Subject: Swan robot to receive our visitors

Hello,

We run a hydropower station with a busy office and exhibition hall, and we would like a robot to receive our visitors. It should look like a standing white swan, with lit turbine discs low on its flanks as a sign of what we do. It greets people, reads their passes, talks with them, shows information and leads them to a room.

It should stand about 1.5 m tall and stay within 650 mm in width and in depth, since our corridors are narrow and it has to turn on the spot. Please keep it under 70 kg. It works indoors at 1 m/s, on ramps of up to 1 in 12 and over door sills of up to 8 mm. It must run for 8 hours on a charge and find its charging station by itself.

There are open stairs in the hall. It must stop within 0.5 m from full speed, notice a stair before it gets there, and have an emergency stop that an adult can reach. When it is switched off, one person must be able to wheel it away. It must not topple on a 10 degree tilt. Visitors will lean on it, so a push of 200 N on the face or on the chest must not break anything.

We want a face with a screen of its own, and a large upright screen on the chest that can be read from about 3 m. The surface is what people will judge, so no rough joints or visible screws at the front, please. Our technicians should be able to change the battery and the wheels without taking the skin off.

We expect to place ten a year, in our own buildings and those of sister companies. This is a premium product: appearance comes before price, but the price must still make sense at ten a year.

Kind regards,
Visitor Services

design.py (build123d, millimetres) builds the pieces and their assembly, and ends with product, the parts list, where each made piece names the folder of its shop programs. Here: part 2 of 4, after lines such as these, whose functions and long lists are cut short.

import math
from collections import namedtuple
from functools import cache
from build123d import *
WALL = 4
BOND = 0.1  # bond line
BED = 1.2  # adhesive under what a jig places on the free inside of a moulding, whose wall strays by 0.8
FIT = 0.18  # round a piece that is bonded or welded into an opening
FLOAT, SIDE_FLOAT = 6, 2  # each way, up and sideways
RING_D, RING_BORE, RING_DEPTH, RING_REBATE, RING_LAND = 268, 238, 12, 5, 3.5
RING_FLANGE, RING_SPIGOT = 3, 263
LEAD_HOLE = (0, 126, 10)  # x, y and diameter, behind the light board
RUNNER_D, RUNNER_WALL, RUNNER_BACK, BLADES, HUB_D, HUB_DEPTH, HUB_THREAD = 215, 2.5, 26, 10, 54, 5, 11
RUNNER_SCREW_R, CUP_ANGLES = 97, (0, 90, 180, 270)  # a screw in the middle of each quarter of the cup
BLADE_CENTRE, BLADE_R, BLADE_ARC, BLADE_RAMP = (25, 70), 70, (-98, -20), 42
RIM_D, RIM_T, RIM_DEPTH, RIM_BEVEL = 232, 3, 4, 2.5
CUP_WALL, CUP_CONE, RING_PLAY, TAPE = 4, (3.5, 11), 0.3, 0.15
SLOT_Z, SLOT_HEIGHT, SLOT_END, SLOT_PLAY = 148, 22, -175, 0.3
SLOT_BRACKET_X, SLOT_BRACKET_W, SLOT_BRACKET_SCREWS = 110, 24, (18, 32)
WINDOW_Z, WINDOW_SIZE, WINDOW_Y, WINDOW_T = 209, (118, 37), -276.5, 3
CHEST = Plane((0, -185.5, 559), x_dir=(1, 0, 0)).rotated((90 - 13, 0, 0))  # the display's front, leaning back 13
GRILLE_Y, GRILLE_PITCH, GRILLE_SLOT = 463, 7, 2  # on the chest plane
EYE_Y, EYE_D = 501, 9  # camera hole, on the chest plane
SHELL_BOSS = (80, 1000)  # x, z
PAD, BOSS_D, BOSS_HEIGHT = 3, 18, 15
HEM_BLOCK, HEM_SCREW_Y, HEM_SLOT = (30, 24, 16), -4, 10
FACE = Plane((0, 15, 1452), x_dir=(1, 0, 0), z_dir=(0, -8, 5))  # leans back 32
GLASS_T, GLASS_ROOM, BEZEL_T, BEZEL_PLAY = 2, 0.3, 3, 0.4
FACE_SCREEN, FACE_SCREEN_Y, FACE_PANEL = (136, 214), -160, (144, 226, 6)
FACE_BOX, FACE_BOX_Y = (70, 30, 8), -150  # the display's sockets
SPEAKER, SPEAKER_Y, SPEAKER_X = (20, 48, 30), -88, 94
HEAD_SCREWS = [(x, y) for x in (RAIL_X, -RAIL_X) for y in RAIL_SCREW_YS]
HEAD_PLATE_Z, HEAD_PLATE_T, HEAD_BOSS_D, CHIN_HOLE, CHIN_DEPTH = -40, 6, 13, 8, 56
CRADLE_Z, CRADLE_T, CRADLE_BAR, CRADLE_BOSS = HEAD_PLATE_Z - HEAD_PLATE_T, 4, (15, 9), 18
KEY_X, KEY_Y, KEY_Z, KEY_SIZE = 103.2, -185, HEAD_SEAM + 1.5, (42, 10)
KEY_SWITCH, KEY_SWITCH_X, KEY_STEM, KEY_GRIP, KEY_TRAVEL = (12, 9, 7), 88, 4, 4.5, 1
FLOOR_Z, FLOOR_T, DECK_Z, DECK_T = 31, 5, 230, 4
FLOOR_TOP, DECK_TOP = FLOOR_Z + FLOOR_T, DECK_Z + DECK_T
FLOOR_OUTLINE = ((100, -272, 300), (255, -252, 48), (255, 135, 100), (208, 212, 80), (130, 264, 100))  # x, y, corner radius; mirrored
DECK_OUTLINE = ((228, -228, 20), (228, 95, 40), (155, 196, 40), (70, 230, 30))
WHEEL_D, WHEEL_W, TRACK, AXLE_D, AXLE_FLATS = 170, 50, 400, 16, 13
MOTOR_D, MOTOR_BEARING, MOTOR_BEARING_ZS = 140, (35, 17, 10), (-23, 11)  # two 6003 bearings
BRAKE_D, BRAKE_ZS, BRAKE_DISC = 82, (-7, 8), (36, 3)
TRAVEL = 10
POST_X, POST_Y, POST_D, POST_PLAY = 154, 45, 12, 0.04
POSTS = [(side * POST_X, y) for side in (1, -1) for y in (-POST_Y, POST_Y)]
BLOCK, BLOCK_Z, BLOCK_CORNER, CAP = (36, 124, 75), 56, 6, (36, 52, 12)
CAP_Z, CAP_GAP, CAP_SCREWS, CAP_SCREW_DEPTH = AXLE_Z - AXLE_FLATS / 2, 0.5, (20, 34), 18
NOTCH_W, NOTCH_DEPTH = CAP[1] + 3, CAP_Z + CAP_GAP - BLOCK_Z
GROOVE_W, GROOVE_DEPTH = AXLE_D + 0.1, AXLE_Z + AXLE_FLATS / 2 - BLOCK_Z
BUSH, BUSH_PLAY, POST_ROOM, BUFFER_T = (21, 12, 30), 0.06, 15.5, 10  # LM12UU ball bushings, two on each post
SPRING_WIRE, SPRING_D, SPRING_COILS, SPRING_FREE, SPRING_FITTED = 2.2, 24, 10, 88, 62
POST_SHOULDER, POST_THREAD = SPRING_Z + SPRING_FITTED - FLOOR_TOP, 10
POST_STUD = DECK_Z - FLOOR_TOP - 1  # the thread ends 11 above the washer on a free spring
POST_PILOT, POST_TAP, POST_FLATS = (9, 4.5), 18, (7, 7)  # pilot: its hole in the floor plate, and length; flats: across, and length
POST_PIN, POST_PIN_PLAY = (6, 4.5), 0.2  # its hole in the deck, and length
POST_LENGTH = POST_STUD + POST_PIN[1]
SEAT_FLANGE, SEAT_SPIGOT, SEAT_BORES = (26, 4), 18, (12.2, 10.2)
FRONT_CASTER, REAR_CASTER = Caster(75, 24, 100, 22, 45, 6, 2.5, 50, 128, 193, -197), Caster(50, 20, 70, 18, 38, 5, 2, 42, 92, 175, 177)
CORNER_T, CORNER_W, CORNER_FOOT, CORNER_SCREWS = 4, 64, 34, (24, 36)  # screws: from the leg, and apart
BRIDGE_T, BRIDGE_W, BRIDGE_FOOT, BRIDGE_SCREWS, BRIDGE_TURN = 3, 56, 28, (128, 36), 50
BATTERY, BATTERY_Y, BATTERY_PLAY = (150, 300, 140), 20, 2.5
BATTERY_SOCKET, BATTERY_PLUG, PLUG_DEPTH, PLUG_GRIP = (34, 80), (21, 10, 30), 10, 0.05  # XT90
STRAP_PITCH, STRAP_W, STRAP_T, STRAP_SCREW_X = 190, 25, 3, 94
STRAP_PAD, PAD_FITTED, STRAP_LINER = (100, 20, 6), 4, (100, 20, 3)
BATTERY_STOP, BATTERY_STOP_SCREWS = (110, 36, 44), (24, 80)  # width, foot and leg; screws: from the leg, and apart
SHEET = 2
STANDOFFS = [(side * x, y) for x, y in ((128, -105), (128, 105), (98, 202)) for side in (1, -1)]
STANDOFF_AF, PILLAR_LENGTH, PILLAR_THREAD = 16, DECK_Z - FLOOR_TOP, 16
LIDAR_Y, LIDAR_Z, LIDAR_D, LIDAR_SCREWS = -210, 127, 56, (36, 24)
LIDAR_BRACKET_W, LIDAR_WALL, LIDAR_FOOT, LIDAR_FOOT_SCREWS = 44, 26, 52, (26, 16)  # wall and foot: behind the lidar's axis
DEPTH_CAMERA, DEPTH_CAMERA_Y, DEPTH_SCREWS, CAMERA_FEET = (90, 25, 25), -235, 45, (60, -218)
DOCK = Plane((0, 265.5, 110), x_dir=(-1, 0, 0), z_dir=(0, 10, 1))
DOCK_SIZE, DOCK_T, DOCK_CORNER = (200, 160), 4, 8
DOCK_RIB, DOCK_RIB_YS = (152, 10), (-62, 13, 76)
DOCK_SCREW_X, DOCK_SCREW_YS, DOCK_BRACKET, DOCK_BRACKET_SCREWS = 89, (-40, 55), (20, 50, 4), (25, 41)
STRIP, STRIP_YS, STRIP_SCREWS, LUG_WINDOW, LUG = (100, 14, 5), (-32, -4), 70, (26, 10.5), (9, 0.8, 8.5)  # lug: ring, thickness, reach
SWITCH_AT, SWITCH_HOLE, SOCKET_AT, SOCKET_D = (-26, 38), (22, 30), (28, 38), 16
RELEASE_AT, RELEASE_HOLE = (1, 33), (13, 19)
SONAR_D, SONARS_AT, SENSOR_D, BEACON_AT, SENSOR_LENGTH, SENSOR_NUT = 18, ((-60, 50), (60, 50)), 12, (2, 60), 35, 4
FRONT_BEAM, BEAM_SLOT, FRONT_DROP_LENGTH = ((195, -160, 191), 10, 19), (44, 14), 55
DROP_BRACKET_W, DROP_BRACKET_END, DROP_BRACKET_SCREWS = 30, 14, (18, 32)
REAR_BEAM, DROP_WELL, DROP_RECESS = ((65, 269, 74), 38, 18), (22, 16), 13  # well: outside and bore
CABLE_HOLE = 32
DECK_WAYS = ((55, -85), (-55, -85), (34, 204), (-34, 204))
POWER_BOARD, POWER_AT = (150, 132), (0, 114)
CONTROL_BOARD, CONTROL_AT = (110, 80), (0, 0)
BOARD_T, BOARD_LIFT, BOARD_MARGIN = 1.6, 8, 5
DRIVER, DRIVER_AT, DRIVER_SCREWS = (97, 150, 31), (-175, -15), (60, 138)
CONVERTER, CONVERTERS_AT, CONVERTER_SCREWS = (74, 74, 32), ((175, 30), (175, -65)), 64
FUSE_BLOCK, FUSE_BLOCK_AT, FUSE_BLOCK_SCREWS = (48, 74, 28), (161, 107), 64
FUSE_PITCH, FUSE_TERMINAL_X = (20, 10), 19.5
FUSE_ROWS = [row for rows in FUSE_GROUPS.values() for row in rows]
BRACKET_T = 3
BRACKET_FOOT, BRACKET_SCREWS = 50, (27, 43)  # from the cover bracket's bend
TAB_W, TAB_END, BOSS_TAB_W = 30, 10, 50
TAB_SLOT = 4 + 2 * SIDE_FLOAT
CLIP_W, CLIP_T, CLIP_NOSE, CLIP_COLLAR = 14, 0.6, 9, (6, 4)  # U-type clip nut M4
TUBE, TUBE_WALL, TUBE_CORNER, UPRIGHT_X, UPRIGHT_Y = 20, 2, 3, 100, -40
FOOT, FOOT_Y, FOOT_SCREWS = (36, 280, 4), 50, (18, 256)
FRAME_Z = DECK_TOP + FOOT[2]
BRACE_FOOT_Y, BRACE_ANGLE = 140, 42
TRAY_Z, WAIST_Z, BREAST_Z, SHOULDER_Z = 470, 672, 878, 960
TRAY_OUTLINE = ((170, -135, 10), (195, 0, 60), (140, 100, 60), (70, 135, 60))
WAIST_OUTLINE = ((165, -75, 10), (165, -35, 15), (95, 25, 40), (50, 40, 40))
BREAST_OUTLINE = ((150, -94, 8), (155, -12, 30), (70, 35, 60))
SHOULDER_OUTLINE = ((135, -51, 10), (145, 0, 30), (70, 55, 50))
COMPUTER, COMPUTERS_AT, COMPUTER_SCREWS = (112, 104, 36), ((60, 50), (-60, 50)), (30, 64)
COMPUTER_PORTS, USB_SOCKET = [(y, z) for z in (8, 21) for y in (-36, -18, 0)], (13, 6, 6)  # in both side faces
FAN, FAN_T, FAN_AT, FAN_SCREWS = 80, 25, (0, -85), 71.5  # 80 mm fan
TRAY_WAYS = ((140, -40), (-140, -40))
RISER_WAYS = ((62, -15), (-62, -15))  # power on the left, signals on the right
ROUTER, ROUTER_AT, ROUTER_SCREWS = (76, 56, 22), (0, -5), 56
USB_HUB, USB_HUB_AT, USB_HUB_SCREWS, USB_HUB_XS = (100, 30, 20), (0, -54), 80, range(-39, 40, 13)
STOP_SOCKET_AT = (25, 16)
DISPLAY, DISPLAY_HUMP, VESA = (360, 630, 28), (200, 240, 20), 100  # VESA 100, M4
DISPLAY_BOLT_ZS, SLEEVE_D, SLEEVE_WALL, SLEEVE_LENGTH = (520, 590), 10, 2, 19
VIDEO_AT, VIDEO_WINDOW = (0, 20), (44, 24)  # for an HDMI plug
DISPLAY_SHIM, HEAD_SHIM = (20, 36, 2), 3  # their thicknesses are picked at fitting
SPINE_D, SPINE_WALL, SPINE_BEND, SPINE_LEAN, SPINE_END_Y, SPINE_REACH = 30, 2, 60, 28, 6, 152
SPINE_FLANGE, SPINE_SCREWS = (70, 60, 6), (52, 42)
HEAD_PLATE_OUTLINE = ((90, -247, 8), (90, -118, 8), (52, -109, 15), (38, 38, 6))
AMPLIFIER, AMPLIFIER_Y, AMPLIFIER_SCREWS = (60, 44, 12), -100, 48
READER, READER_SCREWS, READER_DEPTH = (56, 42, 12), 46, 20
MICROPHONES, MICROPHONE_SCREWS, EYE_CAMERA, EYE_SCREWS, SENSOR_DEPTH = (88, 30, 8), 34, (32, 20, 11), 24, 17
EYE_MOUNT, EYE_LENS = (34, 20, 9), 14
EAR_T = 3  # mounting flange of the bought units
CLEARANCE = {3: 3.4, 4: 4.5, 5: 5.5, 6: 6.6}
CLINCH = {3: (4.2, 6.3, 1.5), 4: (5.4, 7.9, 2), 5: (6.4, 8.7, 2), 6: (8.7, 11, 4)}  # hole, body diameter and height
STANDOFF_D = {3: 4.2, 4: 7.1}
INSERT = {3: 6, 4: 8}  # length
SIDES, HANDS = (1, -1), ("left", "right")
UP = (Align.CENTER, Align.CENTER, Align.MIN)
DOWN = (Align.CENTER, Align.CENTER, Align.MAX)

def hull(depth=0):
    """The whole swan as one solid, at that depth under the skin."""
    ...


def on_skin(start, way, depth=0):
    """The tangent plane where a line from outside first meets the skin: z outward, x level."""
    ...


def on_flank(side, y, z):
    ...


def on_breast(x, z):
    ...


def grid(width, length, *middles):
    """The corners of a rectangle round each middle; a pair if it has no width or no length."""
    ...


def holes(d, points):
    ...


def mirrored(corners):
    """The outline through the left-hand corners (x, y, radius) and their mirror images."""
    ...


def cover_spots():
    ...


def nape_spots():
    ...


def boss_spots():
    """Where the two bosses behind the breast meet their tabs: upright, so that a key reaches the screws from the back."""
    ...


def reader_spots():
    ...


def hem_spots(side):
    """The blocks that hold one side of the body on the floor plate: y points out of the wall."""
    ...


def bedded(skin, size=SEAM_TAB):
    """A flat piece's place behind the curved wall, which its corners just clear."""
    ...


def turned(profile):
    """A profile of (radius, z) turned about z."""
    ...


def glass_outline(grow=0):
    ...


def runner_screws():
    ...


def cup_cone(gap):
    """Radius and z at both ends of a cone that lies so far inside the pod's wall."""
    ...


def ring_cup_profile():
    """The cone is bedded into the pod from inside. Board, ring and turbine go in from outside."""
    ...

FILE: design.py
@cache
def make_ring_cup():
    """A quarter of the cup; each is bedded on the pod's wall by itself."""
    arc = 360 / len(CUP_ANGLES) - 0.5
    with BuildPart() as cup:
        with BuildSketch(Plane.XZ.rotated((0, 0, -arc / 2))):
            Polygon(*ring_cup_profile(), align=None)
        revolve(axis=Axis.Z, revolution_arc=arc)
        pierce(CLEARANCE[3], [(RUNNER_SCREW_R, 0)])
        pierce(LEAD_HOLE[2], [(LEAD_HOLE[1], 0)])
        with Locations((LEAD_HOLE[1], 0, -RING_DEPTH - 2 * CUP_WALL)):  # opens the lead's hole toward the wall
            Box(2 * LEAD_HOLE[2], LEAD_HOLE[2], RUNNER_BACK, align=(Align.MIN, Align.CENTER, Align.MAX), mode=Mode.SUBTRACT)
    return cup.part


@cache
def make_cup_bed():
    return turned(cup_cone(BED) + cup_cone(BOND)[::-1])


def light_ring_profile():
    """A spigot for the cup, a rebate behind for the lights, and one in front for the rim's lip."""
    outside, spigot, mouth, bore, roof = RING_D / 2, RING_SPIGOT / 2, RING_BORE / 2, RIM_D / 2 + RING_PLAY, RING_REBATE - RING_DEPTH
    return [(mouth, 0), (outside, 0), (outside, -RING_FLANGE), (spigot, -RING_FLANGE), (spigot, -RING_DEPTH), (spigot - RING_LAND, -RING_DEPTH), (spigot - RING_LAND, roof),
            (bore, roof), (bore, -RIM_DEPTH - BOND), (mouth, -RIM_DEPTH - BOND)]


@cache
def make_light_ring():
    return turned(light_ring_profile())


@cache
def make_light_board():
    return make_washer(RING_SPIGOT - 1, RIM_D + 1, BOARD_T)


@cache
def make_turbine_rim():
    """A flat ring on the runner's wall, whose edge holds the light ring."""
    with BuildPart() as rim:
        add(make_washer(RING_BORE - 2 * RING_PLAY, RUNNER_D - 2 * RUNNER_WALL, RIM_T))
        chamfer(rim.edges().filter_by(GeomType.CIRCLE).group_by(Axis.Z)[-1].sort_by(SortBy.RADIUS)[0], RIM_BEVEL)
    return rim.part


@cache
def make_runner():
    """Ten curved blades on a backing disc: each is a ramp up to its crest, with a steep drop behind."""
    rise, back = RUNNER_BACK - HUB_DEPTH, 8
    crest, (start, end) = rise - 0.6, BLADE_ARC
    with BuildPart() as blade:
        with BuildSketch(Plane.XZ):
            Polygon((BLADE_R - 4, back - 1), (BLADE_R + BLADE_RAMP, back - 1), (BLADE_R, crest), (BLADE_R - 2, crest), align=None)
        revolve(axis=Axis.Z, revolution_arc=end - start)
    with BuildPart() as runner:
        Cylinder(RUNNER_D / 2 + BLADE_RAMP, back, align=UP)
        with PolarLocations(0, BLADES, start_angle=9):
            add(Pos(*BLADE_CENTRE) * Rot(0, 0, start) * blade.part)
        Cylinder(RUNNER_D / 2 - RUNNER_WALL - 1.5, rise, align=UP, mode=Mode.INTERSECT)
        Cylinder(RUNNER_D / 2, back, align=UP)
        add(make_washer(RUNNER_D, RUNNER_D - 2 * RUNNER_WALL, RUNNER_BACK - RIM_DEPTH))
        Cylinder(HUB_D / 2, rise, align=UP)
        with Locations((0, 0, rise)):
            Cylinder(8.2, 4.5, align=DOWN, mode=Mode.SUBTRACT)
        Cylinder(CLEARANCE[5] / 2, rise, align=UP, mode=Mode.SUBTRACT)
        with Locations(*runner_screws()):  # for inserts
            Cylinder(2, INSERT[3] + 0.5, align=UP, mode=Mode.SUBTRACT)
    return runner.part


def hub_cap_profile():
    return [(0, 10), (HUB_D / 4, 10), (HUB_D / 2, 2), (HUB_D / 2, 0), (8, 0), (8, -3.5), (7.5, -4), (0, -4)]


@cache
def make_hub_cap():
    with BuildPart() as cap:
        add(turned(hub_cap_profile()))
        with Locations((0, 0, -4)):  # M5
            Cylinder(2.5, HUB_THREAD, align=UP, mode=Mode.SUBTRACT)
    return cap.part


# ---------------------------------------------------------------- the lidar slot's lining
@cache
def slot_plan():
    """The skin's outline at the slot, from its end round the front."""
    z = SLOT_Z + SLOT_HEIGHT / 2
    level = lambda spot: (spot.origin.X, spot.origin.Y)
    points = [level(on_flank(1, y, z)) for y in (SLOT_END + 2.5, -200, -222, -236, -246)] + [level(on_breast(x, z)) for x in (244, 232, 215, 190, 100)]
    points += [(0, on_breast(0.01, z).origin.Y), *((-x, y) for x, y in points[::-1])]
    with BuildSketch() as plan:
        with BuildLine():
            for k in range(0, len(points) - 2, 2):
                ThreePointArc(*points[k:k + 3])
            Line(points[-1], points[0])
        make_face()
    return plan.sketch


def beams(beam, way):
    """A left and a right frame whose z runs along a drop sensor's beam, ahead (-1) or behind (1)."""
    (x, y, z), splay, dip = beam[0], *map(math.radians, beam[1:])
    return [Plane((side * x, y, z), x_dir=(-way * math.cos(splay), side * math.sin(splay), 0), z_dir=(side * math.sin(splay), way * math.cos(splay), -math.tan(dip))) for side in SIDES]


def make_slot_roof():
    with BuildPart() as roof:
        with BuildSketch():
            add(slot_plan())
            for side, beam in zip(SIDES, beams(FRONT_BEAM, -1)):
                crossing = beam.offset((SLOT_Z + SLOT_HEIGHT + WALL / 2 - beam.origin.Z) / beam.z_dir.Z).origin
                with Locations((crossing.X, crossing.Y)):
                    RectangleRounded(*BEAM_SLOT, 3, rotation=90 + side * FRONT_BEAM[1], mode=Mode.SUBTRACT)
        extrude(amount=WALL, dir=(0, 0, 1))
    return roof.part


def make_slot_floor():
    with BuildPart() as floor:
        with BuildSketch():
            add(slot_plan())
            holes(LIDAR_D + 3, [(0, LIDAR_Y)])
        extrude(amount=WALL, dir=(0, 0, 1))
    return floor.part


def make_slot_wall():
    with BuildPart() as wall:
        with BuildSketch():
            Rectangle(2 * math.floor(on_flank(1, SLOT_END, SLOT_Z).origin.X) - 1, SLOT_HEIGHT)
            holes(CLEARANCE[5], grid(2 * SLOT_BRACKET_X, 0))
        extrude(amount=WALL)
    return wall.part


@cache
def make_slot_bracket():
    """Hangs under the deck. The lining is screwed to it through the slot, and comes out ahead before the body is lifted."""
    drop = DECK_Z - SLOT_Z - SLOT_HEIGHT / 2
    with BuildPart() as bracket:
        add(angle_strip(SLOT_BRACKET_SCREWS[1] + 8, math.pi / 2, drop + 8, SLOT_BRACKET_W, BRACKET_T))
        pierce(4, [(-x, 0) for x in SLOT_BRACKET_SCREWS])  # M4
        with Locations(Plane.YZ.location * Pos(0, drop)):
            Cylinder(2, 2 * BRACKET_T, mode=Mode.SUBTRACT)  # M4
    return bracket.part


def slot_bracket_places():
    return [Plane((side * SLOT_BRACKET_X, SLOT_END + WALL + BRACKET_T / 2, DECK_Z), x_dir=(0, -1, 0), z_dir=(0, 0, -1)).location for side in SIDES]


def slot_bracket_screws():
    return plan(under(slot_bracket_places(), [Pos(-x, 0) for x in SLOT_BRACKET_SCREWS]))


@cache
def make_hem_block():
    with BuildPart() as block:
        Box(*HEM_BLOCK, align=UP)
        with Locations((0, HEM_SCREW_Y)):
            Cylinder(2.5, INSERT[4] + 3, align=UP, mode=Mode.SUBTRACT)
    return block.part


@cache
def make_left_rear_block():
    """A hem block whose face follows the curved, leaning wall."""
    with BuildPart() as block:
        add(make_hem_block())
        add(hem_spots(1)[-1].to_local_coords(hull(WALL + BOND)), mode=Mode.INTERSECT)
    return block.part


def make_right_rear_block():
    with BuildPart() as block:
        mirror(make_left_rear_block(), about=Plane.YZ)
    return block.part


@cache
def make_shell_boss():
    with BuildPart() as boss:
        Cylinder(BOSS_D / 2, 2 * BOSS_HEIGHT, align=UP)
        slant = on_breast(*SHELL_BOSS).z_dir.get_angle(Vector(0, -1, 0))
        split(bisect_by=Plane(Pos(0, 0, BOSS_HEIGHT) * Rot(0, slant, 0)), keep=Keep.BOTTOM)
        Cylinder(2.5, INSERT[4] + 1.5, align=UP, mode=Mode.SUBTRACT)
    return boss.part


def eye_spot():
    """Behind the breast, in line with the middle of the camera's hole."""
    wall = on_skin(CHEST.from_local_coords((0.01, EYE_Y + 0.5, 100)), -CHEST.z_dir)
    return bedded(Plane((0, wall.origin.Y, wall.origin.Z), x_dir=(1, 0, 0), z_dir=(0, wall.z_dir.Y, wall.z_dir.Z)), EYE_MOUNT)


def make_eye_mount():
    """Bonded behind the breast on a pin through the camera's hole, so that the camera goes with the body."""
    with BuildPart() as mount:
        with BuildSketch():
            RectangleRounded(*EYE_MOUNT[:2], 5)
            holes(EYE_LENS + 2 * RING_PLAY, [(0, 0)])
        extrude(amount=EYE_MOUNT[2])
        with Locations(*grid(EYE_SCREWS, 0)):
            Cylinder(2, INSERT[3] + 1, align=UP, mode=Mode.SUBTRACT)
    return mount.part


@cache
def make_washer(outside, bore, thickness):
    with BuildPart() as washer:
        Cylinder(outside / 2, thickness, align=UP)
        Cylinder(bore / 2, thickness, align=UP, mode=Mode.SUBTRACT)
    return washer.part


@cache
def make_cover_pad():
    return make_washer(16, CLEARANCE[4], PAD)


def make_dock_panel():
    """The battery's door, with the dock's contacts, the rear sensors, the main switch, the brake release and the charger's socket."""
    with BuildPart() as panel:
        with BuildSketch():
            RectangleRounded(*DOCK_SIZE, DOCK_CORNER)
            holes(CLEARANCE[4], [*strip_screws(), *dock_screws()])
            with Locations(*((LUG[2] / 2, y) for y in STRIP_YS)):
                SlotOverall(*LUG_WINDOW, mode=Mode.SUBTRACT)
            for at, hole in ((SWITCH_AT, SWITCH_HOLE), (RELEASE_AT, RELEASE_HOLE)):
                with Locations(at):
                    Rectangle(*(v + 0.4 for v in hole), mode=Mode.SUBTRACT)
            for d, points in ((SOCKET_D, [SOCKET_AT]), (SONAR_D, SONARS_AT), (SENSOR_D, [BEACON_AT])):
                holes(d + 0.5, points)
        extrude(amount=-DOCK_T)
        with Locations(*((0, y, -DOCK_T) for y in DOCK_RIB_YS)):
            Box(DOCK_RIB[0], DOCK_T, DOCK_RIB[1], align=DOWN)
        with Locations(*under(rear_drop_places(), [Pos(0, 0, -DOCK_T)])):
            Cylinder(DROP_WELL[0] / 2, 3 * DROP_RECESS, align=UP)
        split(bisect_by=Plane.XY, keep=Keep.BOTTOM)
        with Locations(*rear_drop_places()):
            Cylinder(DROP_WELL[1] / 2, 3 * DROP_RECESS, align=UP, mode=Mode.SUBTRACT)
            Cylinder(SENSOR_D / 2 + 0.25, 3 * DOCK_T, mode=Mode.SUBTRACT)
    return panel.part


def strip_screws():
    return grid(STRIP_SCREWS, 0, *((0, y) for y in STRIP_YS))


def dock_screws():
    return grid(2 * DOCK_SCREW_X, 0, *((0, y) for y in DOCK_SCREW_YS))


def rear_drop_places():
    """The floors of the two wells, on the dock panel's frame."""
    return [DOCK.location.inverse() * beam.offset(-DROP_RECESS).location for beam in beams(REAR_BEAM, 1)]


@cache
def make_contact_strip():
    """The lug lies on the brass itself, through a window in the panel."""
    with BuildPart() as strip:
        with BuildSketch():
            SlotOverall(*STRIP[:2])
            holes(4, [(0, 0), *grid(STRIP_SCREWS, 0)])  # M4
        extrude(amount=STRIP[2])
    return strip.part


# ================================================================ the base
def bent_strip(corners, thickness, width, plane=Plane.XZ, corner=4):
    """Sheet whose middle runs through the corners, bent to an inside radius of one thickness, with rounded ends."""
    with BuildPart() as strip:
        with BuildSketch(plane):
            with BuildLine():
                FilletPolyline(corners, radius=1.5 * thickness)
            trace(line_width=thickness)
        extrude(amount=width / 2, both=True)
        ends = [plane.from_local_coords((*end, side * width / 2)) for end in (corners[0], corners[-1]) for side in SIDES]
        fillet([edge for edge in strip.edges() if any((edge.center() - end).length < 0.01 for end in ends)], corner)
    return strip.part


def hat(span, height, foot, thickness, width):
    """A strip that stands on two feet: span and height are inside."""
    leg, toe, low = (span + thickness) / 2, span / 2 + foot, thickness / 2
    return bent_strip([(-toe, low), (-leg, low), (-leg, height + low), (leg, height + low), (leg, low), (toe, low)], thickness, width)


def pierce(d, points):
    """Holes straight down through the piece."""
    with Locations(*points):
        Cylinder(d / 2, 400, mode=Mode.SUBTRACT)


def plan(places):
    return [(place.position.X, place.position.Y) for place in places]


def caster_points(caster):
    return grid(2 * caster.x, 0, (0, caster.y))


def caster_axle(caster, point):
    return point[0], point[1] + caster.trail, caster.d / 2


def corner_places():
    """The front casters' brackets: one leg stands inboard, one behind."""
    return [Location((x, y, FLOOR_TOP), (0, 0, 90 * (x > 0))) for x, y in caster_points(FRONT_CASTER)]


def corner_holes():
    out, apart = (FRONT_CASTER.well + CORNER_T) / 2 + CORNER_SCREWS[0], CORNER_SCREWS[1]
    return grid(0, apart, (out, 0)) + grid(apart, 0, (0, out))


def bridge_places():
    """The rear casters' bridges lie along the skirt."""
    return [Location((x, y, FLOOR_TOP), (0, 0, -math.copysign(BRIDGE_TURN, x))) for x, y in caster_points(REAR_CASTER)]


def caster_mount_screws():
    return plan(under(corner_places(), upright(corner_holes(), 0))), plan(under(bridge_places(), upright(grid(*BRIDGE_SCREWS), 0)))


def strap_screws():
    return grid(2 * STRAP_SCREW_X, STRAP_PITCH, (0, BATTERY_Y))


def battery_stop_places():
    """Behind and ahead of the battery: x points at it."""
    return [Location((0, BATTERY_Y + side * (BATTERY[1] / 2 + PAD_FITTED + STRAP_T / 2), FLOOR_TOP), (0, 0, -90 * side)) for side in SIDES]


def battery_stop_holes():
    return grid(0, BATTERY_STOP_SCREWS[1], (-BATTERY_STOP_SCREWS[0], 0))


def battery_stop_screws():
    return plan(under(battery_stop_places(), upright(battery_stop_holes(), 0)))


def dock_bracket_bends():
    return [bend_of(Plane(DOCK.location * Pos(-side * DOCK_SCREW_X, DOCK_SCREW_YS[1], -DOCK_T)), FLOOR_TOP, DOCK_BRACKET[2]) for side in SIDES]


def dock_bracket_screws():
    return plan(under([bend[0] for bend in dock_bracket_bends()], [Pos(-x, 0) for x in DOCK_BRACKET_SCREWS]))


def hem_screws():
    return [spot.location * Pos(0, HEM_SCREW_Y) for side in SIDES for spot in hem_spots(side)]


def make_floor_plate():
    """Wheels, casters and lidar come out downward through it; the battery slides on it to the rear."""
    with BuildPart() as plate:
        with BuildSketch():
            add(mirrored(FLOOR_OUTLINE))
            with Locations(*grid(TRACK, 0)):
                RectangleRounded(WHEEL_W + 10, WHEEL_D + 6, 8, mode=Mode.SUBTRACT)
            with Locations(*grid(2 * POST_X - 22, 0)):  # reaches inboard of the axle's end, where the motor's lead bends up
                RectangleRounded(BLOCK[0] + 46, NOTCH_W + 1, 5, mode=Mode.SUBTRACT)
            with Locations((0, LIDAR_Y)):
                RectangleRounded(LIDAR_D + 8, LIDAR_D + 8, 5, mode=Mode.SUBTRACT)
            well = FRONT_CASTER.well
            with Locations(*grid(2 * FRONT_CASTER.x + well, 0, (0, FRONT_CASTER.y - well / 2))):
                RectangleRounded(2 * well, 2 * well, well / 2, mode=Mode.SUBTRACT)
            with Locations(*under(bridge_places(), [Pos(0, REAR_CASTER.well / 2, -FLOOR_TOP)])):
                SlotCenterToCenter(REAR_CASTER.well, REAR_CASTER.well, rotation=90, mode=Mode.SUBTRACT)
            holes(5, [*sum(caster_mount_screws(), []), *strap_screws(), *battery_stop_screws(), *dock_bracket_screws(), *grid(*LIDAR_FOOT_SCREWS, (0, LIDAR_Y + LIDAR_FOOT))])  # M5
            holes(CLEARANCE[6], STANDOFFS)
            holes(POST_PILOT[0], POSTS)  # H7
            with Locations(*(Pos(0, 0, -FLOOR_TOP) * screw for screw in hem_screws())):  # for the moulding's scatter
                SlotOverall(HEM_SLOT, CLEARANCE[5], rotation=90, mode=Mode.SUBTRACT)
        extrude(amount=FLOOR_T)
    return plate.part


@cache
def make_caster_bracket():
    """Reaches into a front corner of the skirt on two legs at right angles."""
    leg, low = (FRONT_CASTER.well + CORNER_T) / 2, CORNER_T / 2
    high = FRONT_CASTER.height - FLOOR_TOP + low
    with BuildPart() as bracket:
        with PolarLocations(0, 2, angular_range=180):
            add(bent_strip([(-CORNER_W / 2, high), (leg, high), (leg, low), (leg + CORNER_FOOT, low)], CORNER_T, CORNER_W))
        pierce(CLEARANCE[5], corner_holes())
        pierce(CLINCH[FRONT_CASTER.screw][0], grid(FRONT_CASTER.holes, FRONT_CASTER.holes))
    return bracket.part


@cache
def make_caster_bridge():
    with BuildPart() as bridge:
        add(hat(REAR_CASTER.well, REAR_CASTER.height - FLOOR_TOP, BRIDGE_FOOT, BRIDGE_T, BRIDGE_W))
        pierce(CLEARANCE[5], grid(*BRIDGE_SCREWS))
        pierce(CLINCH[REAR_CASTER.screw][0], grid(REAR_CASTER.holes, REAR_CASTER.holes))
    return bridge.part


@cache
def make_battery_strap():
    """The battery slides through two of them, on felt liners."""
    with BuildPart() as strap:
        add(hat(BATTERY[0] + 2 * BATTERY_PLAY, BATTERY[2] + BATTERY_PLAY, STRAP_W + 2, STRAP_T, STRAP_W))
        pierce(CLEARANCE[5], grid(2 * STRAP_SCREW_X, 0))
    return strap.part


@cache
def make_battery_stop():
    width, foot, leg = BATTERY_STOP
    with BuildPart() as stop:
        add(angle_strip(foot, math.pi / 2, leg, width, STRAP_T))
        pierce(CLEARANCE[5], battery_stop_holes())
    return stop.part


@cache
def make_dock_bracket():
    """Takes the dock's push from the panel to the floor plate."""
    (width, foot, thickness), (corner, angle, rise) = DOCK_BRACKET, dock_bracket_bends()[0]
    with BuildPart() as bracket:
        add(angle_strip(foot, angle, rise + TAB_END, width, thickness))
        pierce(CLEARANCE[5], [(-x, 0) for x in DOCK_BRACKET_SCREWS])
        with Locations(*(corner.location.inverse() * DOCK.location * Pos(-DOCK_SCREW_X, y, -DOCK_T) for y in DOCK_SCREW_YS)):
            Cylinder(2, 3 * thickness, mode=Mode.SUBTRACT)  # M4
    return bracket.part


def soft_pad(length, width, thickness):
    with BuildPart() as pad:
        with BuildSketch():
            RectangleRounded(length, width, 3)
        extrude(amount=thickness)
    return pad.part


@cache
def make_strap_pad():
    return soft_pad(*STRAP_PAD)


@cache
def make_strap_liner():
    return soft_pad(*STRAP_LINER)


def make_lidar_bracket():
    """A Z whose foot lies under the floor plate."""
    low, high = BRACKET_T / 2, LIDAR_Z - FLOOR_Z + BRACKET_T / 2
    with BuildPart() as bracket:
        add(bent_strip([(-LIDAR_BRACKET_W / 2, high), (LIDAR_WALL, high), (LIDAR_WALL, low), (LIDAR_FOOT + LIDAR_FOOT_SCREWS[1], low)], BRACKET_T, LIDAR_BRACKET_W, Plane.YZ))
        pierce(CLEARANCE[5], grid(*LIDAR_FOOT_SCREWS, (0, LIDAR_FOOT)))
        pierce(CLEARANCE[3], grid(*LIDAR_SCREWS))
    return bracket.part

def make_camera_bracket():
    """Hangs over the deck's front edge; its origin is level with the deck's top, over the camera's back."""
    drop, reach = DECK_TOP - WINDOW_Z, CAMERA_FEET[1] - DEPTH_CAMERA_Y
    with BuildPart() as bracket:
        add(bent_strip([(SHEET / 2, -drop - 10), (SHEET / 2, SHEET / 2), (reach + 10, SHEET / 2)], SHEET, CAMERA_FEET[0] + 20, Plane.YZ))
        pierce(CLEARANCE[4], grid(CAMERA_FEET[0], 0, (0, reach)))
        with BuildSketch(Plane.XZ):
            with Locations(*grid(DEPTH_SCREWS, 0, (0, -drop))):
                Circle(CLEARANCE[3] / 2)
        extrude(amount=-SHEET, mode=Mode.SUBTRACT)
    return bracket.part


@cache
def make_deck_pillar():
    with BuildPart() as pillar:
        with BuildSketch():
            RegularPolygon(STANDOFF_AF / 2, 6, major_radius=False)
        extrude(amount=PILLAR_LENGTH)
        with Locations((0, 0, 0), (0, 0, PILLAR_LENGTH)):
            Cylinder(3, 2 * PILLAR_THREAD, mode=Mode.SUBTRACT)  # M6
    return pillar.part


def board_screws(size, at=(0, 0)):
    return grid(*(v - 2 * BOARD_MARGIN for v in size), at)


def deck_board_screws():
    return board_screws(POWER_BOARD, POWER_AT) + board_screws(CONTROL_BOARD, CONTROL_AT)


def foot_screws():
    return grid(*FOOT_SCREWS, *grid(2 * UPRIGHT_X, 0, (0, FOOT_Y)))


def unit_screws():
    return grid(*DRIVER_SCREWS, DRIVER_AT) + grid(0, CONVERTER_SCREWS, *CONVERTERS_AT) + grid(0, FUSE_BLOCK_SCREWS, FUSE_BLOCK_AT)


def tab_spots():
    """Outer faces of the tabs behind the back cover and the nape, from the lowest pair up."""
    return [spot.offset(-WALL - PAD - CLIP_T) for spot in cover_spots() + nape_spots()]


def bend_of(spot, z, thickness=SHEET):
    """Where a sheet lying at z bends up to a spot: the frame at the corner with x outward, the bend's angle, and the way up to the spot."""
    middle = spot.offset(-thickness / 2)
    rise = (middle.origin.Z - z - thickness / 2) / spot.y_dir.Z
    corner = middle.origin - spot.y_dir * rise
    return Plane((corner.X, corner.Y, z), x_dir=(spot.z_dir.X, spot.z_dir.Y, 0), z_dir=(0, 0, 1)), math.acos(-spot.z_dir.Z), rise


def angle_strip(arm, angle, leg, width, thickness=SHEET):
    return bent_strip([(-arm, thickness / 2), (0, thickness / 2), (leg * math.cos(angle), thickness / 2 + leg * math.sin(angle))], thickness, width)


def bracket_screws():
    return [bend_of(spot, DECK_TOP, BRACKET_T)[0].location * Pos(-x, 0) for spot in tab_spots()[:2] for x in BRACKET_SCREWS]


@cache
def make_cover_bracket():
    spot = tab_spots()[0]
    corner, angle, rise = bend_of(spot, DECK_TOP, BRACKET_T)
    with BuildPart() as bracket:
        add(angle_strip(BRACKET_FOOT, angle, rise + TAB_END + FLOAT, TAB_W, BRACKET_T))
        pierce(CLEARANCE[4], [(-x, 0) for x in BRACKET_SCREWS])
        with BuildSketch(Plane(corner.location.inverse() * spot.location)):
            SlotCenterToCenter(2 * FLOAT, TAB_SLOT, rotation=90)
        extrude(amount=1.5 * BRACKET_T, both=True, mode=Mode.SUBTRACT)
    return bracket.part


def drop_bracket_bends():
    """The front drop sensors' brackets under the deck: the frame at each one's corner with x to the rear, and the way down to its sensor."""
    bends = []
    for beam in beams(FRONT_BEAM, -1):
        middle = beam.offset(-BRACKET_T / 2).origin
        drop = (DECK_Z - BRACKET_T / 2 - middle.Z) / beam.y_dir.Z
        corner = middle + beam.y_dir * drop
        bends.append((Plane((corner.X, corner.Y, DECK_Z), x_dir=(-beam.z_dir.X, -beam.z_dir.Y, 0), z_dir=(0, 0, -1)), drop))
    return bends


def drop_bracket_screws():
    return plan(under([bend[0] for bend in drop_bracket_bends()], [Pos(-x, 0) for x in DROP_BRACKET_SCREWS]))


@cache
def make_drop_bracket():
    corner, drop = drop_bracket_bends()[0]
    with BuildPart() as bracket:
        add(angle_strip(DROP_BRACKET_SCREWS[1] + 8, math.radians(90 - FRONT_BEAM[2]), drop + DROP_BRACKET_END, DROP_BRACKET_W, BRACKET_T))
        pierce(4, [(-x, 0) for x in DROP_BRACKET_SCREWS])  # M4
        with Locations(corner.location.inverse() * beams(FRONT_BEAM, -1)[0].location):
            Cylinder(SONAR_D / 2 + 0.25, 3 * BRACKET_T, mode=Mode.SUBTRACT)
    return bracket.part


def make_deck():
    with BuildPart() as deck:
        with BuildSketch():
            add(mirrored(DECK_OUTLINE))
            holes(CABLE_HOLE, DECK_WAYS)
            holes(CLEARANCE[6], STANDOFFS)
            holes(POST_PIN[0], POSTS)
            holes(CLEARANCE[4], slot_bracket_screws() + drop_bracket_screws())
            holes(CLINCH[6][0], foot_screws())
            holes(STANDOFF_D[3], deck_board_screws())
            holes(4, [*unit_screws(), *grid(CAMERA_FEET[0], 0, (0, CAMERA_FEET[1])), *plan(bracket_screws())])  # M4
        extrude(amount=DECK_T)
    return deck.part


def bare_board(size):
    with BuildPart() as board:
        with BuildSketch():
            RectangleRounded(*size, 3)
            holes(3.2, board_screws(size))
        extrude(amount=BOARD_T)
    return board.part


def make_power_board():
    return bare_board(POWER_BOARD)


def make_control_board():
    return bare_board(CONTROL_BOARD)


# ---------------------------------------------------------------- wheel slides
def post_foot_profile():
    """The pilot that stands in the floor plate."""
    pilot, length = (POST_PILOT[0] - POST_PLAY) / 2, POST_PILOT[1]
    return [(pilot - 0.4, -length), (pilot, 0.4 - length), (pilot, 0), ((POST_D - POST_PLAY) / 2, 0)]


def post_top_profile():
    """The spring seat's shoulder, the thread, and the pin that the deck steadies."""
    shank, thread, pin = (POST_D - POST_PLAY) / 2, POST_THREAD / 2, (POST_PIN[0] - POST_PIN_PLAY) / 2
    return [(shank, POST_SHOULDER - 0.3), (shank - 0.3, POST_SHOULDER), (thread, POST_SHOULDER), (thread, POST_STUD - 1), (thread - 1, POST_STUD),
            (pin, POST_STUD), (pin, POST_LENGTH - 1), (pin - 1, POST_LENGTH)]


@cache
def make_guide_post():
    """A spanner on the flats holds it while its screw and its nut are turned."""
    with BuildPart() as post:
        add(turned([(0, -POST_PILOT[1]), *post_foot_profile(), *post_top_profile(), (0, POST_LENGTH)]))
        with Locations((0, 0, -POST_PILOT[1])):
            Cylinder(3, POST_TAP, align=UP, mode=Mode.SUBTRACT)  # M6
        with Locations(*upright(grid(0, POST_FLATS[0] + POST_D), POST_STUD - POST_FLATS[1])):
            Box(POST_D, POST_D, POST_FLATS[1], align=UP, mode=Mode.SUBTRACT)
    return post.part


@cache
def make_axle_block():
    """A bridge that rests on the axle's upper flat, with a ball bushing at each end of each bore."""
    bore = (BUSH[0] + BUSH_PLAY) / 2
    with BuildPart() as block:
        with BuildSketch():
            RectangleRounded(*BLOCK[:2], BLOCK_CORNER)
            holes(POST_ROOM, grid(0, 2 * POST_Y))
        extrude(amount=BLOCK[2])
        with Locations(*upright(grid(0, 2 * POST_Y), 0), *inverted(grid(0, 2 * POST_Y), BLOCK[2])):
            Cylinder(bore, BUSH[2], align=UP, mode=Mode.SUBTRACT)
            Cone(bore + 0.4, bore, 0.4, align=UP, mode=Mode.SUBTRACT)
        Box(BLOCK[0], NOTCH_W, NOTCH_DEPTH, align=UP, mode=Mode.SUBTRACT)
        Box(BLOCK[0], GROOVE_W, GROOVE_DEPTH, align=UP, mode=Mode.SUBTRACT)
        with Locations(*((x, y, NOTCH_DEPTH) for x, y in grid(*CAP_SCREWS))):
            Cylinder(3, CAP_SCREW_DEPTH, align=UP, mode=Mode.SUBTRACT)  # M6
    return block.part


@cache
def make_axle_cap():
    """Bears on the axle's lower flat, clear of the block; its screws take 5 N m."""
    with BuildPart() as cap:
        with BuildSketch():
            RectangleRounded(*CAP[:2], BLOCK_CORNER)
            holes(CLEARANCE[6], grid(*CAP_SCREWS))
        extrude(amount=CAP[2])
    return cap.part


def sleeve_profile(bore, outside, length, flange):
    """A flanged sleeve hanging from z = 0, with a lead-in at its tip."""
    return [(bore / 2, -length), (outside / 2 - 0.6, -length), (outside / 2, 0.6 - length), (outside / 2, 0), (flange[0] / 2, 0), (flange[0] / 2, flange[1]), (bore / 2, flange[1])]


def seat_profile():
    """The nut clamps the flange on the post's shoulder; the spigot guides the spring and ends the slide's rise."""
    wide, narrow = (bore / 2 for bore in SEAT_BORES)
    return [*sleeve_profile(2 * wide, SEAT_SPIGOT, SPRING_FITTED - TRAVEL, SEAT_FLANGE)[:-1], (narrow, SEAT_FLANGE[1]), (narrow, 0), (wide, 0)]


@cache
def make_spring_seat():
    return turned(seat_profile())


def make_spring():
    return make_washer(SPRING_D, SPRING_D - 2 * SPRING_WIRE, SPRING_FITTED)


def make_buffer():
    return make_washer(SPRING_D, POST_D + 1, BUFFER_T)


# ================================================================ the torso frame
def square_tube(length):
    with BuildPart() as tube:
        with BuildSketch():
            RectangleRounded(TUBE, TUBE, TUBE_CORNER)
            RectangleRounded(TUBE - 2 * TUBE_WALL, TUBE - 2 * TUBE_WALL, TUBE_CORNER - TUBE_WALL, mode=Mode.SUBTRACT)
        extrude(amount=length)
    return tube.part


@cache
def make_upright():
    with BuildPart() as upright:
        add(square_tube(SHOULDER_Z - FRAME_Z))
        with Locations(*(Plane.YZ.location * Pos(0, z - FRAME_Z) for z in DISPLAY_BOLT_ZS)):
            Cylinder(CLEARANCE[5] / 2, 2 * TUBE, mode=Mode.SUBTRACT)
            Cylinder(SLEEVE_D / 2 + 0.25, TUBE, align=UP, mode=Mode.SUBTRACT)
    return upright.part


def make_crush_sleeve():
    """Passes an upright's outer wall and bears on the inner one, so that the display's bolt clamps solid steel."""
    return make_washer(SLEEVE_D, SLEEVE_D - 2 * SLEEVE_WALL, SLEEVE_LENGTH)


BRACE_LENGTH = (BRACE_FOOT_Y - UPRIGHT_Y - TUBE / 2) / math.cos(math.radians(BRACE_ANGLE))


@cache
def make_brace():
    with BuildPart() as brace:
        add(Pos(0, 0, -TUBE) * square_tube(BRACE_LENGTH + 2 * TUBE))
        split(bisect_by=Plane.XY.rotated((BRACE_ANGLE - 90, 0, 0)))
        split(bisect_by=Plane(Pos(0, 0, BRACE_LENGTH) * Rot(BRACE_ANGLE, 0, 0)), keep=Keep.BOTTOM)
    return brace.part


@cache
def make_frame_foot():
    with BuildPart() as foot:
        with BuildSketch():
            RectangleRounded(*FOOT[:2], 5)
            holes(CLEARANCE[6], [*grid(*FOOT_SCREWS), (0, BRACE_FOOT_Y - FOOT_Y), (0, UPRIGHT_Y - FOOT_Y)])  # screws, and a vent under each tube
        extrude(amount=FOOT[2])
    return foot.part


def add_tab(spot, z, d, points=((0, 0),), width=TAB_W, travel=0):
    """Adds an arm to a frame plate that lies at z, bent up to the spot, with holes at the points; upright slots if they are to give travel."""
    corner, angle, rise = bend_of(spot, z)
    add(Pos(0, 0, -z) * corner.location * angle_strip(50, angle, rise + TAB_END + travel, width))
    with BuildSketch(Plane(Pos(0, 0, -z) * spot.location)) as openings:
        with Locations(*points):
            SlotCenterToCenter(2 * travel, d, rotation=90) if travel else Circle(d / 2)
    extrude(openings.sketch, 1.5 * SHEET, both=True, mode=Mode.SUBTRACT)


def spine_points():
    """Foot, corner and head end of the neck spine's centre line."""
    end = FACE.from_local_coords((0, SPINE_END_Y, CRADLE_Z - HEAD_SHIM - SPINE_FLANGE[2] / 2))
    corner = FACE.from_local_coords((0, SPINE_END_Y, CRADLE_Z - SPINE_REACH))
    foot = BREAST_Z - 11
    return Vector(0, corner.Y - (corner.Z - foot) * math.tan(math.radians(SPINE_LEAN)), foot), corner, end


def on_spine(z):
    foot = spine_points()[0]
    return foot.Y + (z - foot.Z) * math.tan(math.radians(SPINE_LEAN))


def frame_openings(z, ways, tubes=True):
    """Cuts a frame plate for the uprights, the spine and the grommets."""
    lean = math.radians(SPINE_LEAN)
    with BuildSketch() as openings:
        with Locations(*ways):
            Circle(CABLE_HOLE / 2)
        with Locations(*grid(2 * UPRIGHT_X, 0, (0, UPRIGHT_Y))):
            RectangleRounded(TUBE + 2 * FIT, TUBE + 2 * FIT, TUBE_WALL) if tubes else Circle(5)
        if z >= BREAST_Z:
            with Locations((0, on_spine(z + SHEET / 2))):
                SlotOverall(SPINE_D / math.cos(lean) + SHEET * math.tan(lean) + 2 * FIT, SPINE_D + 2 * FIT, rotation=90)
    extrude(openings.sketch, SHEET, mode=Mode.SUBTRACT)


def reader_seats():
    return [spot.offset(-READER_DEPTH) for spot in reader_spots()]


@cache
def sensor_seat():
    """The face of the tab behind the grille."""
    wall = on_skin(CHEST.from_local_coords((0.01, GRILLE_Y, 100)), -CHEST.z_dir)
    return Plane((0, wall.origin.Y, wall.origin.Z), x_dir=(1, 0, 0), z_dir=(0, wall.z_dir.Y, wall.z_dir.Z)).offset(-SENSOR_DEPTH)


def sensor_screws():
    return grid(MICROPHONE_SCREWS, 0)


def make_tray():
    with BuildPart() as tray:
        extrude(mirrored(TRAY_OUTLINE), SHEET, dir=(0, 0, 1))
        for spot in tab_spots()[2:4]:
            add_tab(spot, TRAY_Z, TAB_SLOT, travel=FLOAT)
        frame_openings(TRAY_Z, TRAY_WAYS)
        pierce(FAN - 4, [FAN_AT])
        pierce(CLINCH[4][0], grid(FAN_SCREWS, FAN_SCREWS, FAN_AT))
        pierce(CLEARANCE[3], grid(*COMPUTER_SCREWS, *COMPUTERS_AT))
    return tray.part


def make_waist_plate():
    with BuildPart() as plate:
        extrude(mirrored(WAIST_OUTLINE), SHEET, dir=(0, 0, 1))
        for spot in tab_spots()[4:6]:
            add_tab(spot, WAIST_Z, TAB_SLOT, travel=FLOAT)
        frame_openings(WAIST_Z, RISER_WAYS)
        pierce(CLEARANCE[3], grid(ROUTER_SCREWS, 0, ROUTER_AT) + grid(USB_HUB_SCREWS, 0, USB_HUB_AT))
    return plate.part


def make_breast_plate():
    with BuildPart() as plate:
        extrude(mirrored(BREAST_OUTLINE), SHEET, dir=(0, 0, 1))
        for spot, seat in zip(tab_spots()[6:8], reader_seats()):
            add_tab(spot, BREAST_Z, TAB_SLOT, travel=FLOAT)
            add_tab(seat, BREAST_Z, CLINCH[3][0], grid(READER_SCREWS, 0), READER[0] + 2)
        frame_openings(BREAST_Z, RISER_WAYS)
        pierce(SENSOR_D + 0.5, [STOP_SOCKET_AT])
    return plate.part


def make_shoulder_plate():
    with BuildPart() as plate:
        extrude(mirrored(SHOULDER_OUTLINE), SHEET, dir=(0, 0, 1))
        for spot, boss in zip(tab_spots()[8:], boss_spots()):
            add_tab(spot, SHOULDER_Z, TAB_SLOT, travel=FLOAT)
            add_tab(boss, SHOULDER_Z, CLEARANCE[5], width=BOSS_TAB_W, travel=FLOAT)
        add_tab(sensor_seat(), SHOULDER_Z, CLINCH[3][0], sensor_screws(), MICROPHONE_SCREWS + 12)
        frame_openings(SHOULDER_Z, RISER_WAYS, tubes=False)
    return plate.part


def make_spine():
    foot, corner, end = spine_points()
    with BuildPart() as spine:
        with BuildLine() as path:
            FilletPolyline((0, 0, 0), corner - foot, end - foot, radius=SPINE_BEND)
        with BuildSketch(Plane((0, 0, 0), z_dir=corner - foot)):
            Circle(SPINE_D / 2)
            Circle(SPINE_D / 2 - SPINE_WALL, mode=Mode.SUBTRACT)
        sweep(path=path.wire())
    return spine.part


def make_spine_flange():
    with BuildPart() as flange:
        with BuildSketch():
            RectangleRounded(*SPINE_FLANGE[:2], 6)
            holes(SPINE_D + 2 * FIT, [(0, 0)])
            holes(5, grid(*SPINE_SCREWS))  # M5
        extrude(amount=SPINE_FLANGE[2])
    return flange.part


def make_head_shim():
    """Brings the head plate to the body's chin."""
    with BuildPart() as shim:
        with BuildSketch():
            RectangleRounded(*SPINE_FLANGE[:2], 6)
            holes(SPINE_D, [(0, 0)])
            holes(CLEARANCE[5], grid(*SPINE_SCREWS))
        extrude(amount=HEAD_SHIM)
    return shim.part


def make_head_plate():
    with BuildPart() as plate:
        with BuildSketch():
            add(mirrored(HEAD_PLATE_OUTLINE))
            holes(CLEARANCE[5], grid(*SPINE_SCREWS, (0, SPINE_END_Y)))
            with Locations(*HEAD_SCREWS):
                SlotCenterToCenter(2 * FLOAT, CLEARANCE[4], rotation=90, mode=Mode.SUBTRACT)
            holes(CLEARANCE[3], grid(AMPLIFIER_SCREWS, 0, (0, AMPLIFIER_Y)))
            with Locations((0, (HEAD_SCREWS[0][1] + HEAD_SCREWS[-1][1]) / 2)):
                RectangleRounded(110, 70, 15, mode=Mode.SUBTRACT)
        extrude(amount=HEAD_PLATE_T)
    return plate.part


def make_display_bracket():
    """A channel on the chest plane: its web takes the display, its cheeks lie between the uprights."""
    web, cheek = -DISPLAY[2] - DISPLAY_HUMP[2], UPRIGHT_X - TUBE / 2 - DISPLAY_SHIM[2]
    low, high = (CHEST.to_local_coords(Vector(0, UPRIGHT_Y, z)) for z in DISPLAY_BOLT_ZS)
    start, end = -VESA / 2 - 15, high.Y + 15
    with BuildPart() as bracket:
        middle = [(side * (cheek - SHEET / 2), z) for side, z in ((1, low.Z - 30), (1, web - SHEET / 2), (-1, web - SHEET / 2), (-1, low.Z - 30))]
        add(Pos(0, (start + end) / 2) * bent_strip(middle, SHEET, end - start))
        with BuildSketch(Plane.YZ) as side_view:
            Polygon((start, web + 5), (start, web - 20), (low.Y - 10, low.Z - 16), (end, high.Z - 10), (end, web + 5), align=None)
            fillet(side_view.vertices().filter_by(lambda corner: corner.Y < web - 10), 8)
            holes(CLEARANCE[5], [(low.Y, low.Z), (high.Y, high.Z)])
        extrude(amount=cheek + 1, both=True, mode=Mode.INTERSECT)
        pierce(CLEARANCE[4], grid(VESA, VESA))
        with BuildSketch(Plane.XY.offset(web)):
            with Locations(VIDEO_AT):
                RectangleRounded(*VIDEO_WINDOW, 5)
        extrude(amount=-SHEET, mode=Mode.SUBTRACT)
    return bracket.part


@cache
def make_display_shim():
    """Hooks over a bolt, and fills the gap that lets the display's bracket in between the uprights."""
    width, length, thickness = DISPLAY_SHIM
    with BuildPart() as shim:
        with BuildSketch():
            with Locations((0, (length - width) / 2)):
                RectangleRounded(width, length, 3)
            with Locations((0, -width / 2)):
                SlotCenterToCenter(width, CLEARANCE[5], rotation=90, mode=Mode.SUBTRACT)
        extrude(amount=thickness)
    return shim.part


# ================================================================ bought units and standard parts
@cache
def make_motor_stator():
    """Axle with its flats and the wound core; z points outward from the middle of the wheel."""
    end, shoulder, seat = POST_X - BLOCK[0] / 2 - TRACK / 2, POST_X + BLOCK[0] / 2 - TRACK / 2, MOTOR_BEARING[1] / 2 - 0.03
    with BuildPart() as stator:
        add(turned([(4, end), (AXLE_D / 2 - 0.5, end), (AXLE_D / 2, end + 0.5), (AXLE_D / 2, shoulder), (seat, shoulder), (seat, -12.9), (11, -12.9), (11, -12),
                    (61, -12), (61, 10), (BRAKE_D / 2 + 1, 10), (BRAKE_D / 2 + 1, BRAKE_ZS[0]), (11, BRAKE_ZS[0]), (11, 10.9), (seat, 10.9), (seat, 20), (0, 20), (0, -6), (4, -6)]))
        with Locations(*((0, side * (AXLE_FLATS / 2 + 2), end) for side in SIDES)):
            Box(AXLE_D, 4, BLOCK[0], align=UP, mode=Mode.SUBTRACT)
    return stator.part


@cache
def make_motor_rotor():
    """The hub with its ring of magnets."""
    rim, seat = MOTOR_D / 2, MOTOR_BEARING[0] / 2
    return turned([(9, -25), (22, -25), (30, -21), (rim, -21), (rim, 21), (30, 21), (22, 25), (0, 25), (0, 21), (seat, 21), (seat, 11), (22, 11), (26, 16), (62, 16),
                   (62, -16), (26, -16), (22, -13), (seat, -13), (seat, -23), (9, -23)])


@cache
def make_brake_magnet():
    """Coil, springs and armature of the brake, on the stator's web; drawn released."""
    return make_washer(BRAKE_D, 22, BRAKE_ZS[1] - BRAKE_ZS[0] - 0.15)


def rounded_wheel(outside, bore, width, shoulder):
    with BuildPart() as wheel:
        Cylinder(outside / 2, width)
        fillet(wheel.edges().filter_by(GeomType.CIRCLE), shoulder)
        Cylinder(bore / 2, width, mode=Mode.SUBTRACT)
    return wheel.part


@cache
def make_tyre():
    return rounded_wheel(WHEEL_D, MOTOR_D, WHEEL_W, 11)


@cache
def make_caster_plate(caster):
    """Top plate, ball race and king pin; the plate's top is at z = 0."""
    race = caster.race / 2
    with BuildPart() as plate:
        with BuildSketch():
            RectangleRounded(*[caster.holes + caster.screw + 8] * 2, 5)
            holes(CLEARANCE[caster.screw], grid(caster.holes, caster.holes))
        extrude(amount=-caster.plate)
        add(turned([(0, -2), (race, -2), (race, -6), (5, -6), (5, -9.1), (8, -9.1), (8, -11), (0, -11)]))
    return plate.part


@cache
def make_caster_fork(caster):
    axle, shoulder = (caster.trail, caster.d / 2 - caster.height), caster.race / 3
    with BuildPart() as fork:
        with BuildSketch(Plane.YZ):
            Polygon((-shoulder, -9), (axle[0] - 6, axle[1] - 3), (axle[0] + 6.7, axle[1]), (shoulder, -9), align=None)
            with Locations(axle):
                Circle(7)
        extrude(amount=caster.width / 2 + 3, both=True)
        Box(caster.width + 1, 100, 300, mode=Mode.SUBTRACT)
        add(Pos(0, 0, -9) * make_washer(caster.race - 2, 10.1, 2.95))
        with Locations(Plane.YZ.location * Pos(*axle)):
            Cylinder(4, caster.width + 8)
    return fork.part


@cache
def make_caster_wheel(caster):
    return rounded_wheel(caster.d, 8.1, caster.width, 4)


def case(size, corner=3, tapped=(), d=3):
    """A plain case, standing on z = 0, with tapped holes in its underside."""
    with BuildPart() as unit:
        with BuildSketch():
            RectangleRounded(*size[:2], corner)
        extrude(amount=size[2])
        chamfer(unit.edges().group_by(Axis.Z)[-1], min(1, corner / 2))
        for point in tapped:
            with Locations(point):
                Cylinder(d / 2, 2 * d, align=UP, mode=Mode.SUBTRACT)
    return unit.part


def flanged_case(size, body, screws, d, fins=0):
    """A case on a mounting flange, with cooling fins along y."""
    with BuildPart() as unit:
        add(case((*size[:2], EAR_T), 1))
        add(case((*body, size[2]), 1))
        pierce(CLEARANCE[d], screws)
        if fins:
            with Locations((0, 0, size[2])):
                with GridLocations(body[0] / (fins + 1), 1, fins, 1):
                    Box(body[0] / fins / 2, body[1], 12, mode=Mode.SUBTRACT)
    return unit.part


def battery_socket():
    """The floor of the socket in the pack's rear face."""
    return Location((BATTERY_SOCKET[0], BATTERY[1] / 2 - PLUG_DEPTH, BATTERY_SOCKET[1]), (-90, 0, 0))


def make_battery_plug():
    with BuildPart() as plug:
        Box(*BATTERY_PLUG, align=UP)
        chamfer(plug.edges().group_by(Axis.Z)[0], 0.5)
    return plug.part


def make_battery():
    with BuildPart() as battery:
        Box(*BATTERY, align=UP)
        chamfer(battery.edges().filter_by(Axis.Z) + battery.edges().group_by(Axis.Z)[-1], 3)
        with Locations(battery_socket()):
            Box(BATTERY_PLUG[0], BATTERY_PLUG[1] - PLUG_GRIP, PLUG_DEPTH, align=UP, mode=Mode.SUBTRACT)
    return battery.part


def make_lidar():
    with BuildPart() as lidar:
        top = SLOT_Z + SLOT_HEIGHT - 2 - LIDAR_Z
        add(turned([(0, 0), (LIDAR_D / 2, 0), (LIDAR_D / 2, top - 19), (LIDAR_D / 2 - 1, top - 18), (LIDAR_D / 2 - 2, top - 2), (LIDAR_D / 2 - 4, top), (0, top)]))
        with Locations(*grid(*LIDAR_SCREWS)):
            Cylinder(1.5, 6, align=UP, mode=Mode.SUBTRACT)
    return lidar.part


def make_depth_camera():
    with BuildPart() as camera:
        add(case(DEPTH_CAMERA, 12, grid(DEPTH_SCREWS, 0)))
        with Locations(*((x, 0, DEPTH_CAMERA[2]) for x in (-32, -15, 10, 30))):
            Cylinder(4, 2, mode=Mode.SUBTRACT)
    return camera.part


def make_motor_driver():
    return flanged_case(DRIVER, (DRIVER[0] - 2, DRIVER[1] - 24), grid(*DRIVER_SCREWS), 4, 9)


@cache
def make_converter():
    return flanged_case(CONVERTER, (CONVERTER[0] - 2, CONVERTER[1] - 22), grid(0, CONVERTER_SCREWS), 4, 7)


@cache
def make_computer():
    with BuildPart() as computer:
        add(case(COMPUTER, 8, grid(*COMPUTER_SCREWS)))
        with Locations((0, 0, COMPUTER[2])):
            with GridLocations(8, 1, 11, 1):
                Box(4, COMPUTER[1], 10, mode=Mode.SUBTRACT)
        with Locations(*(Location((side * COMPUTER[0] / 2, y, z), (90, 90 * side, 0)) for side in SIDES for y, z in COMPUTER_PORTS)):
            Box(*USB_SOCKET, align=DOWN, mode=Mode.SUBTRACT)
    return computer.part


def make_usb_hub():
    with BuildPart() as hub:
        add(case(USB_HUB, 3, grid(USB_HUB_SCREWS, 0)))
        with Locations(*((x, 0, USB_HUB[2]) for x in USB_HUB_XS)):
            Box(*USB_SOCKET, rotation=(0, 0, 90), align=DOWN, mode=Mode.SUBTRACT)
    return hub.part


def fuse_row_y(*rows):
    """The middle of these rows of the fuse block."""
    return (sum(map(FUSE_ROWS.index, rows)) / len(rows) - (len(FUSE_ROWS) - 1) / 2) * FUSE_PITCH[1]


def make_fuse_block():
    with BuildPart() as block:
        add(flanged_case(FUSE_BLOCK, (FUSE_BLOCK[0] - 2, FUSE_BLOCK_SCREWS - 10), grid(0, FUSE_BLOCK_SCREWS), 4))
        with Locations((0, 0, FUSE_BLOCK[2])):
            with GridLocations(*FUSE_PITCH, 2, len(FUSE_ROWS)):  # mini blade fuses
                Box(11, 4, 10)
            with Locations((0, fuse_row_y(*FUSE_ROWS[:2]))):  # the wall between the groups
                Box(FUSE_BLOCK[0] - 6, 1.5, 12)
    return block.part


def make_fan():
    with BuildPart() as fan:
        add(case((FAN, FAN, FAN_T), 4))
        pierce(FAN - 4, [(0, 0)])
        pierce(CLEARANCE[4], grid(FAN_SCREWS, FAN_SCREWS))
        Cylinder(16, FAN_T - 2, align=UP)
        for angle in (0, 90):
            Box(FAN - 2, 3, 3, rotation=(0, 0, angle), align=UP)
        with Locations((0, 0, FAN_T / 2 + 1)):
            with PolarLocations(25, 7):
                Box(22, 20, 1.2, rotation=(45, 0, 0))
    return fan.part


def make_chest_display():
    with BuildPart() as display:
        add(Pos(0, 0, -DISPLAY[2]) * case(DISPLAY, 4))
        add(Pos(0, 0, -DISPLAY[2] - DISPLAY_HUMP[2]) * case((*DISPLAY_HUMP[:2], DISPLAY_HUMP[2] + 2), 10, grid(VESA, VESA), 4))
        with Locations((*VIDEO_AT, -DISPLAY[2] - DISPLAY_HUMP[2])):
            Box(*USB_SOCKET, align=UP, mode=Mode.SUBTRACT)
    return display.part


@cache
def make_reader():
    return flanged_case(READER, (READER_SCREWS - 9, READER[1] - 2), grid(READER_SCREWS, 0), 3)


def make_microphones():
    with BuildPart() as unit:
        add(case(MICROPHONES, 12))
        pierce(CLEARANCE[3], grid(MICROPHONE_SCREWS, 0))
        with Locations(*((x, y, EAR_T) for x, y in grid(MICROPHONE_SCREWS, 0))):
            Cylinder(4, MICROPHONES[2], align=UP, mode=Mode.SUBTRACT)
    return unit.part


def make_eye_camera():
    with BuildPart() as camera:
        add(case((*EYE_CAMERA[:2], EAR_T), 2))
        Cylinder(EYE_LENS / 2, EYE_CAMERA[2], align=UP)
        pierce(CLEARANCE[3], grid(EYE_SCREWS, 0))
    return camera.part


@cache
def make_loudspeaker():
    """Its cone faces +z."""
    with BuildPart() as speaker:
        add(case((*SPEAKER[1:], SPEAKER[0]), 3))
        with BuildSketch(Plane.XY.offset(SPEAKER[0])):
            SlotOverall(SPEAKER[1] - 8, SPEAKER[2] - 8)
        extrude(amount=-3, taper=45, mode=Mode.SUBTRACT)
    return speaker.part


def make_face_glass():
    with BuildPart() as glass:
        extrude(glass_outline(-GLASS_ROOM), GLASS_T)
    return glass.part


def make_face_display():
    with BuildPart() as display:
        add(case(FACE_PANEL, 1))
        with Locations((0, FACE_BOX_Y - FACE_SCREEN_Y)):
            Box(*FACE_BOX, align=DOWN)
    return display.part


def make_key_switch():
    with BuildPart() as switch:
        add(case(KEY_SWITCH, 1))
        with Locations((0, 0, KEY_SWITCH[2])):
            Cylinder(KEY_STEM / 2 + 0.05, 3 + KEY_TRAVEL, align=DOWN, mode=Mode.SUBTRACT)
    return switch.part


def make_key_stem():
    with BuildPart() as stem:
        with Locations((0, 0, KEY_SWITCH[2] - 3)):
            Cylinder(KEY_STEM / 2, KEY_X - 1 - KEY_SWITCH_X - KEY_SWITCH[2] + 3, align=UP)
    return stem.part
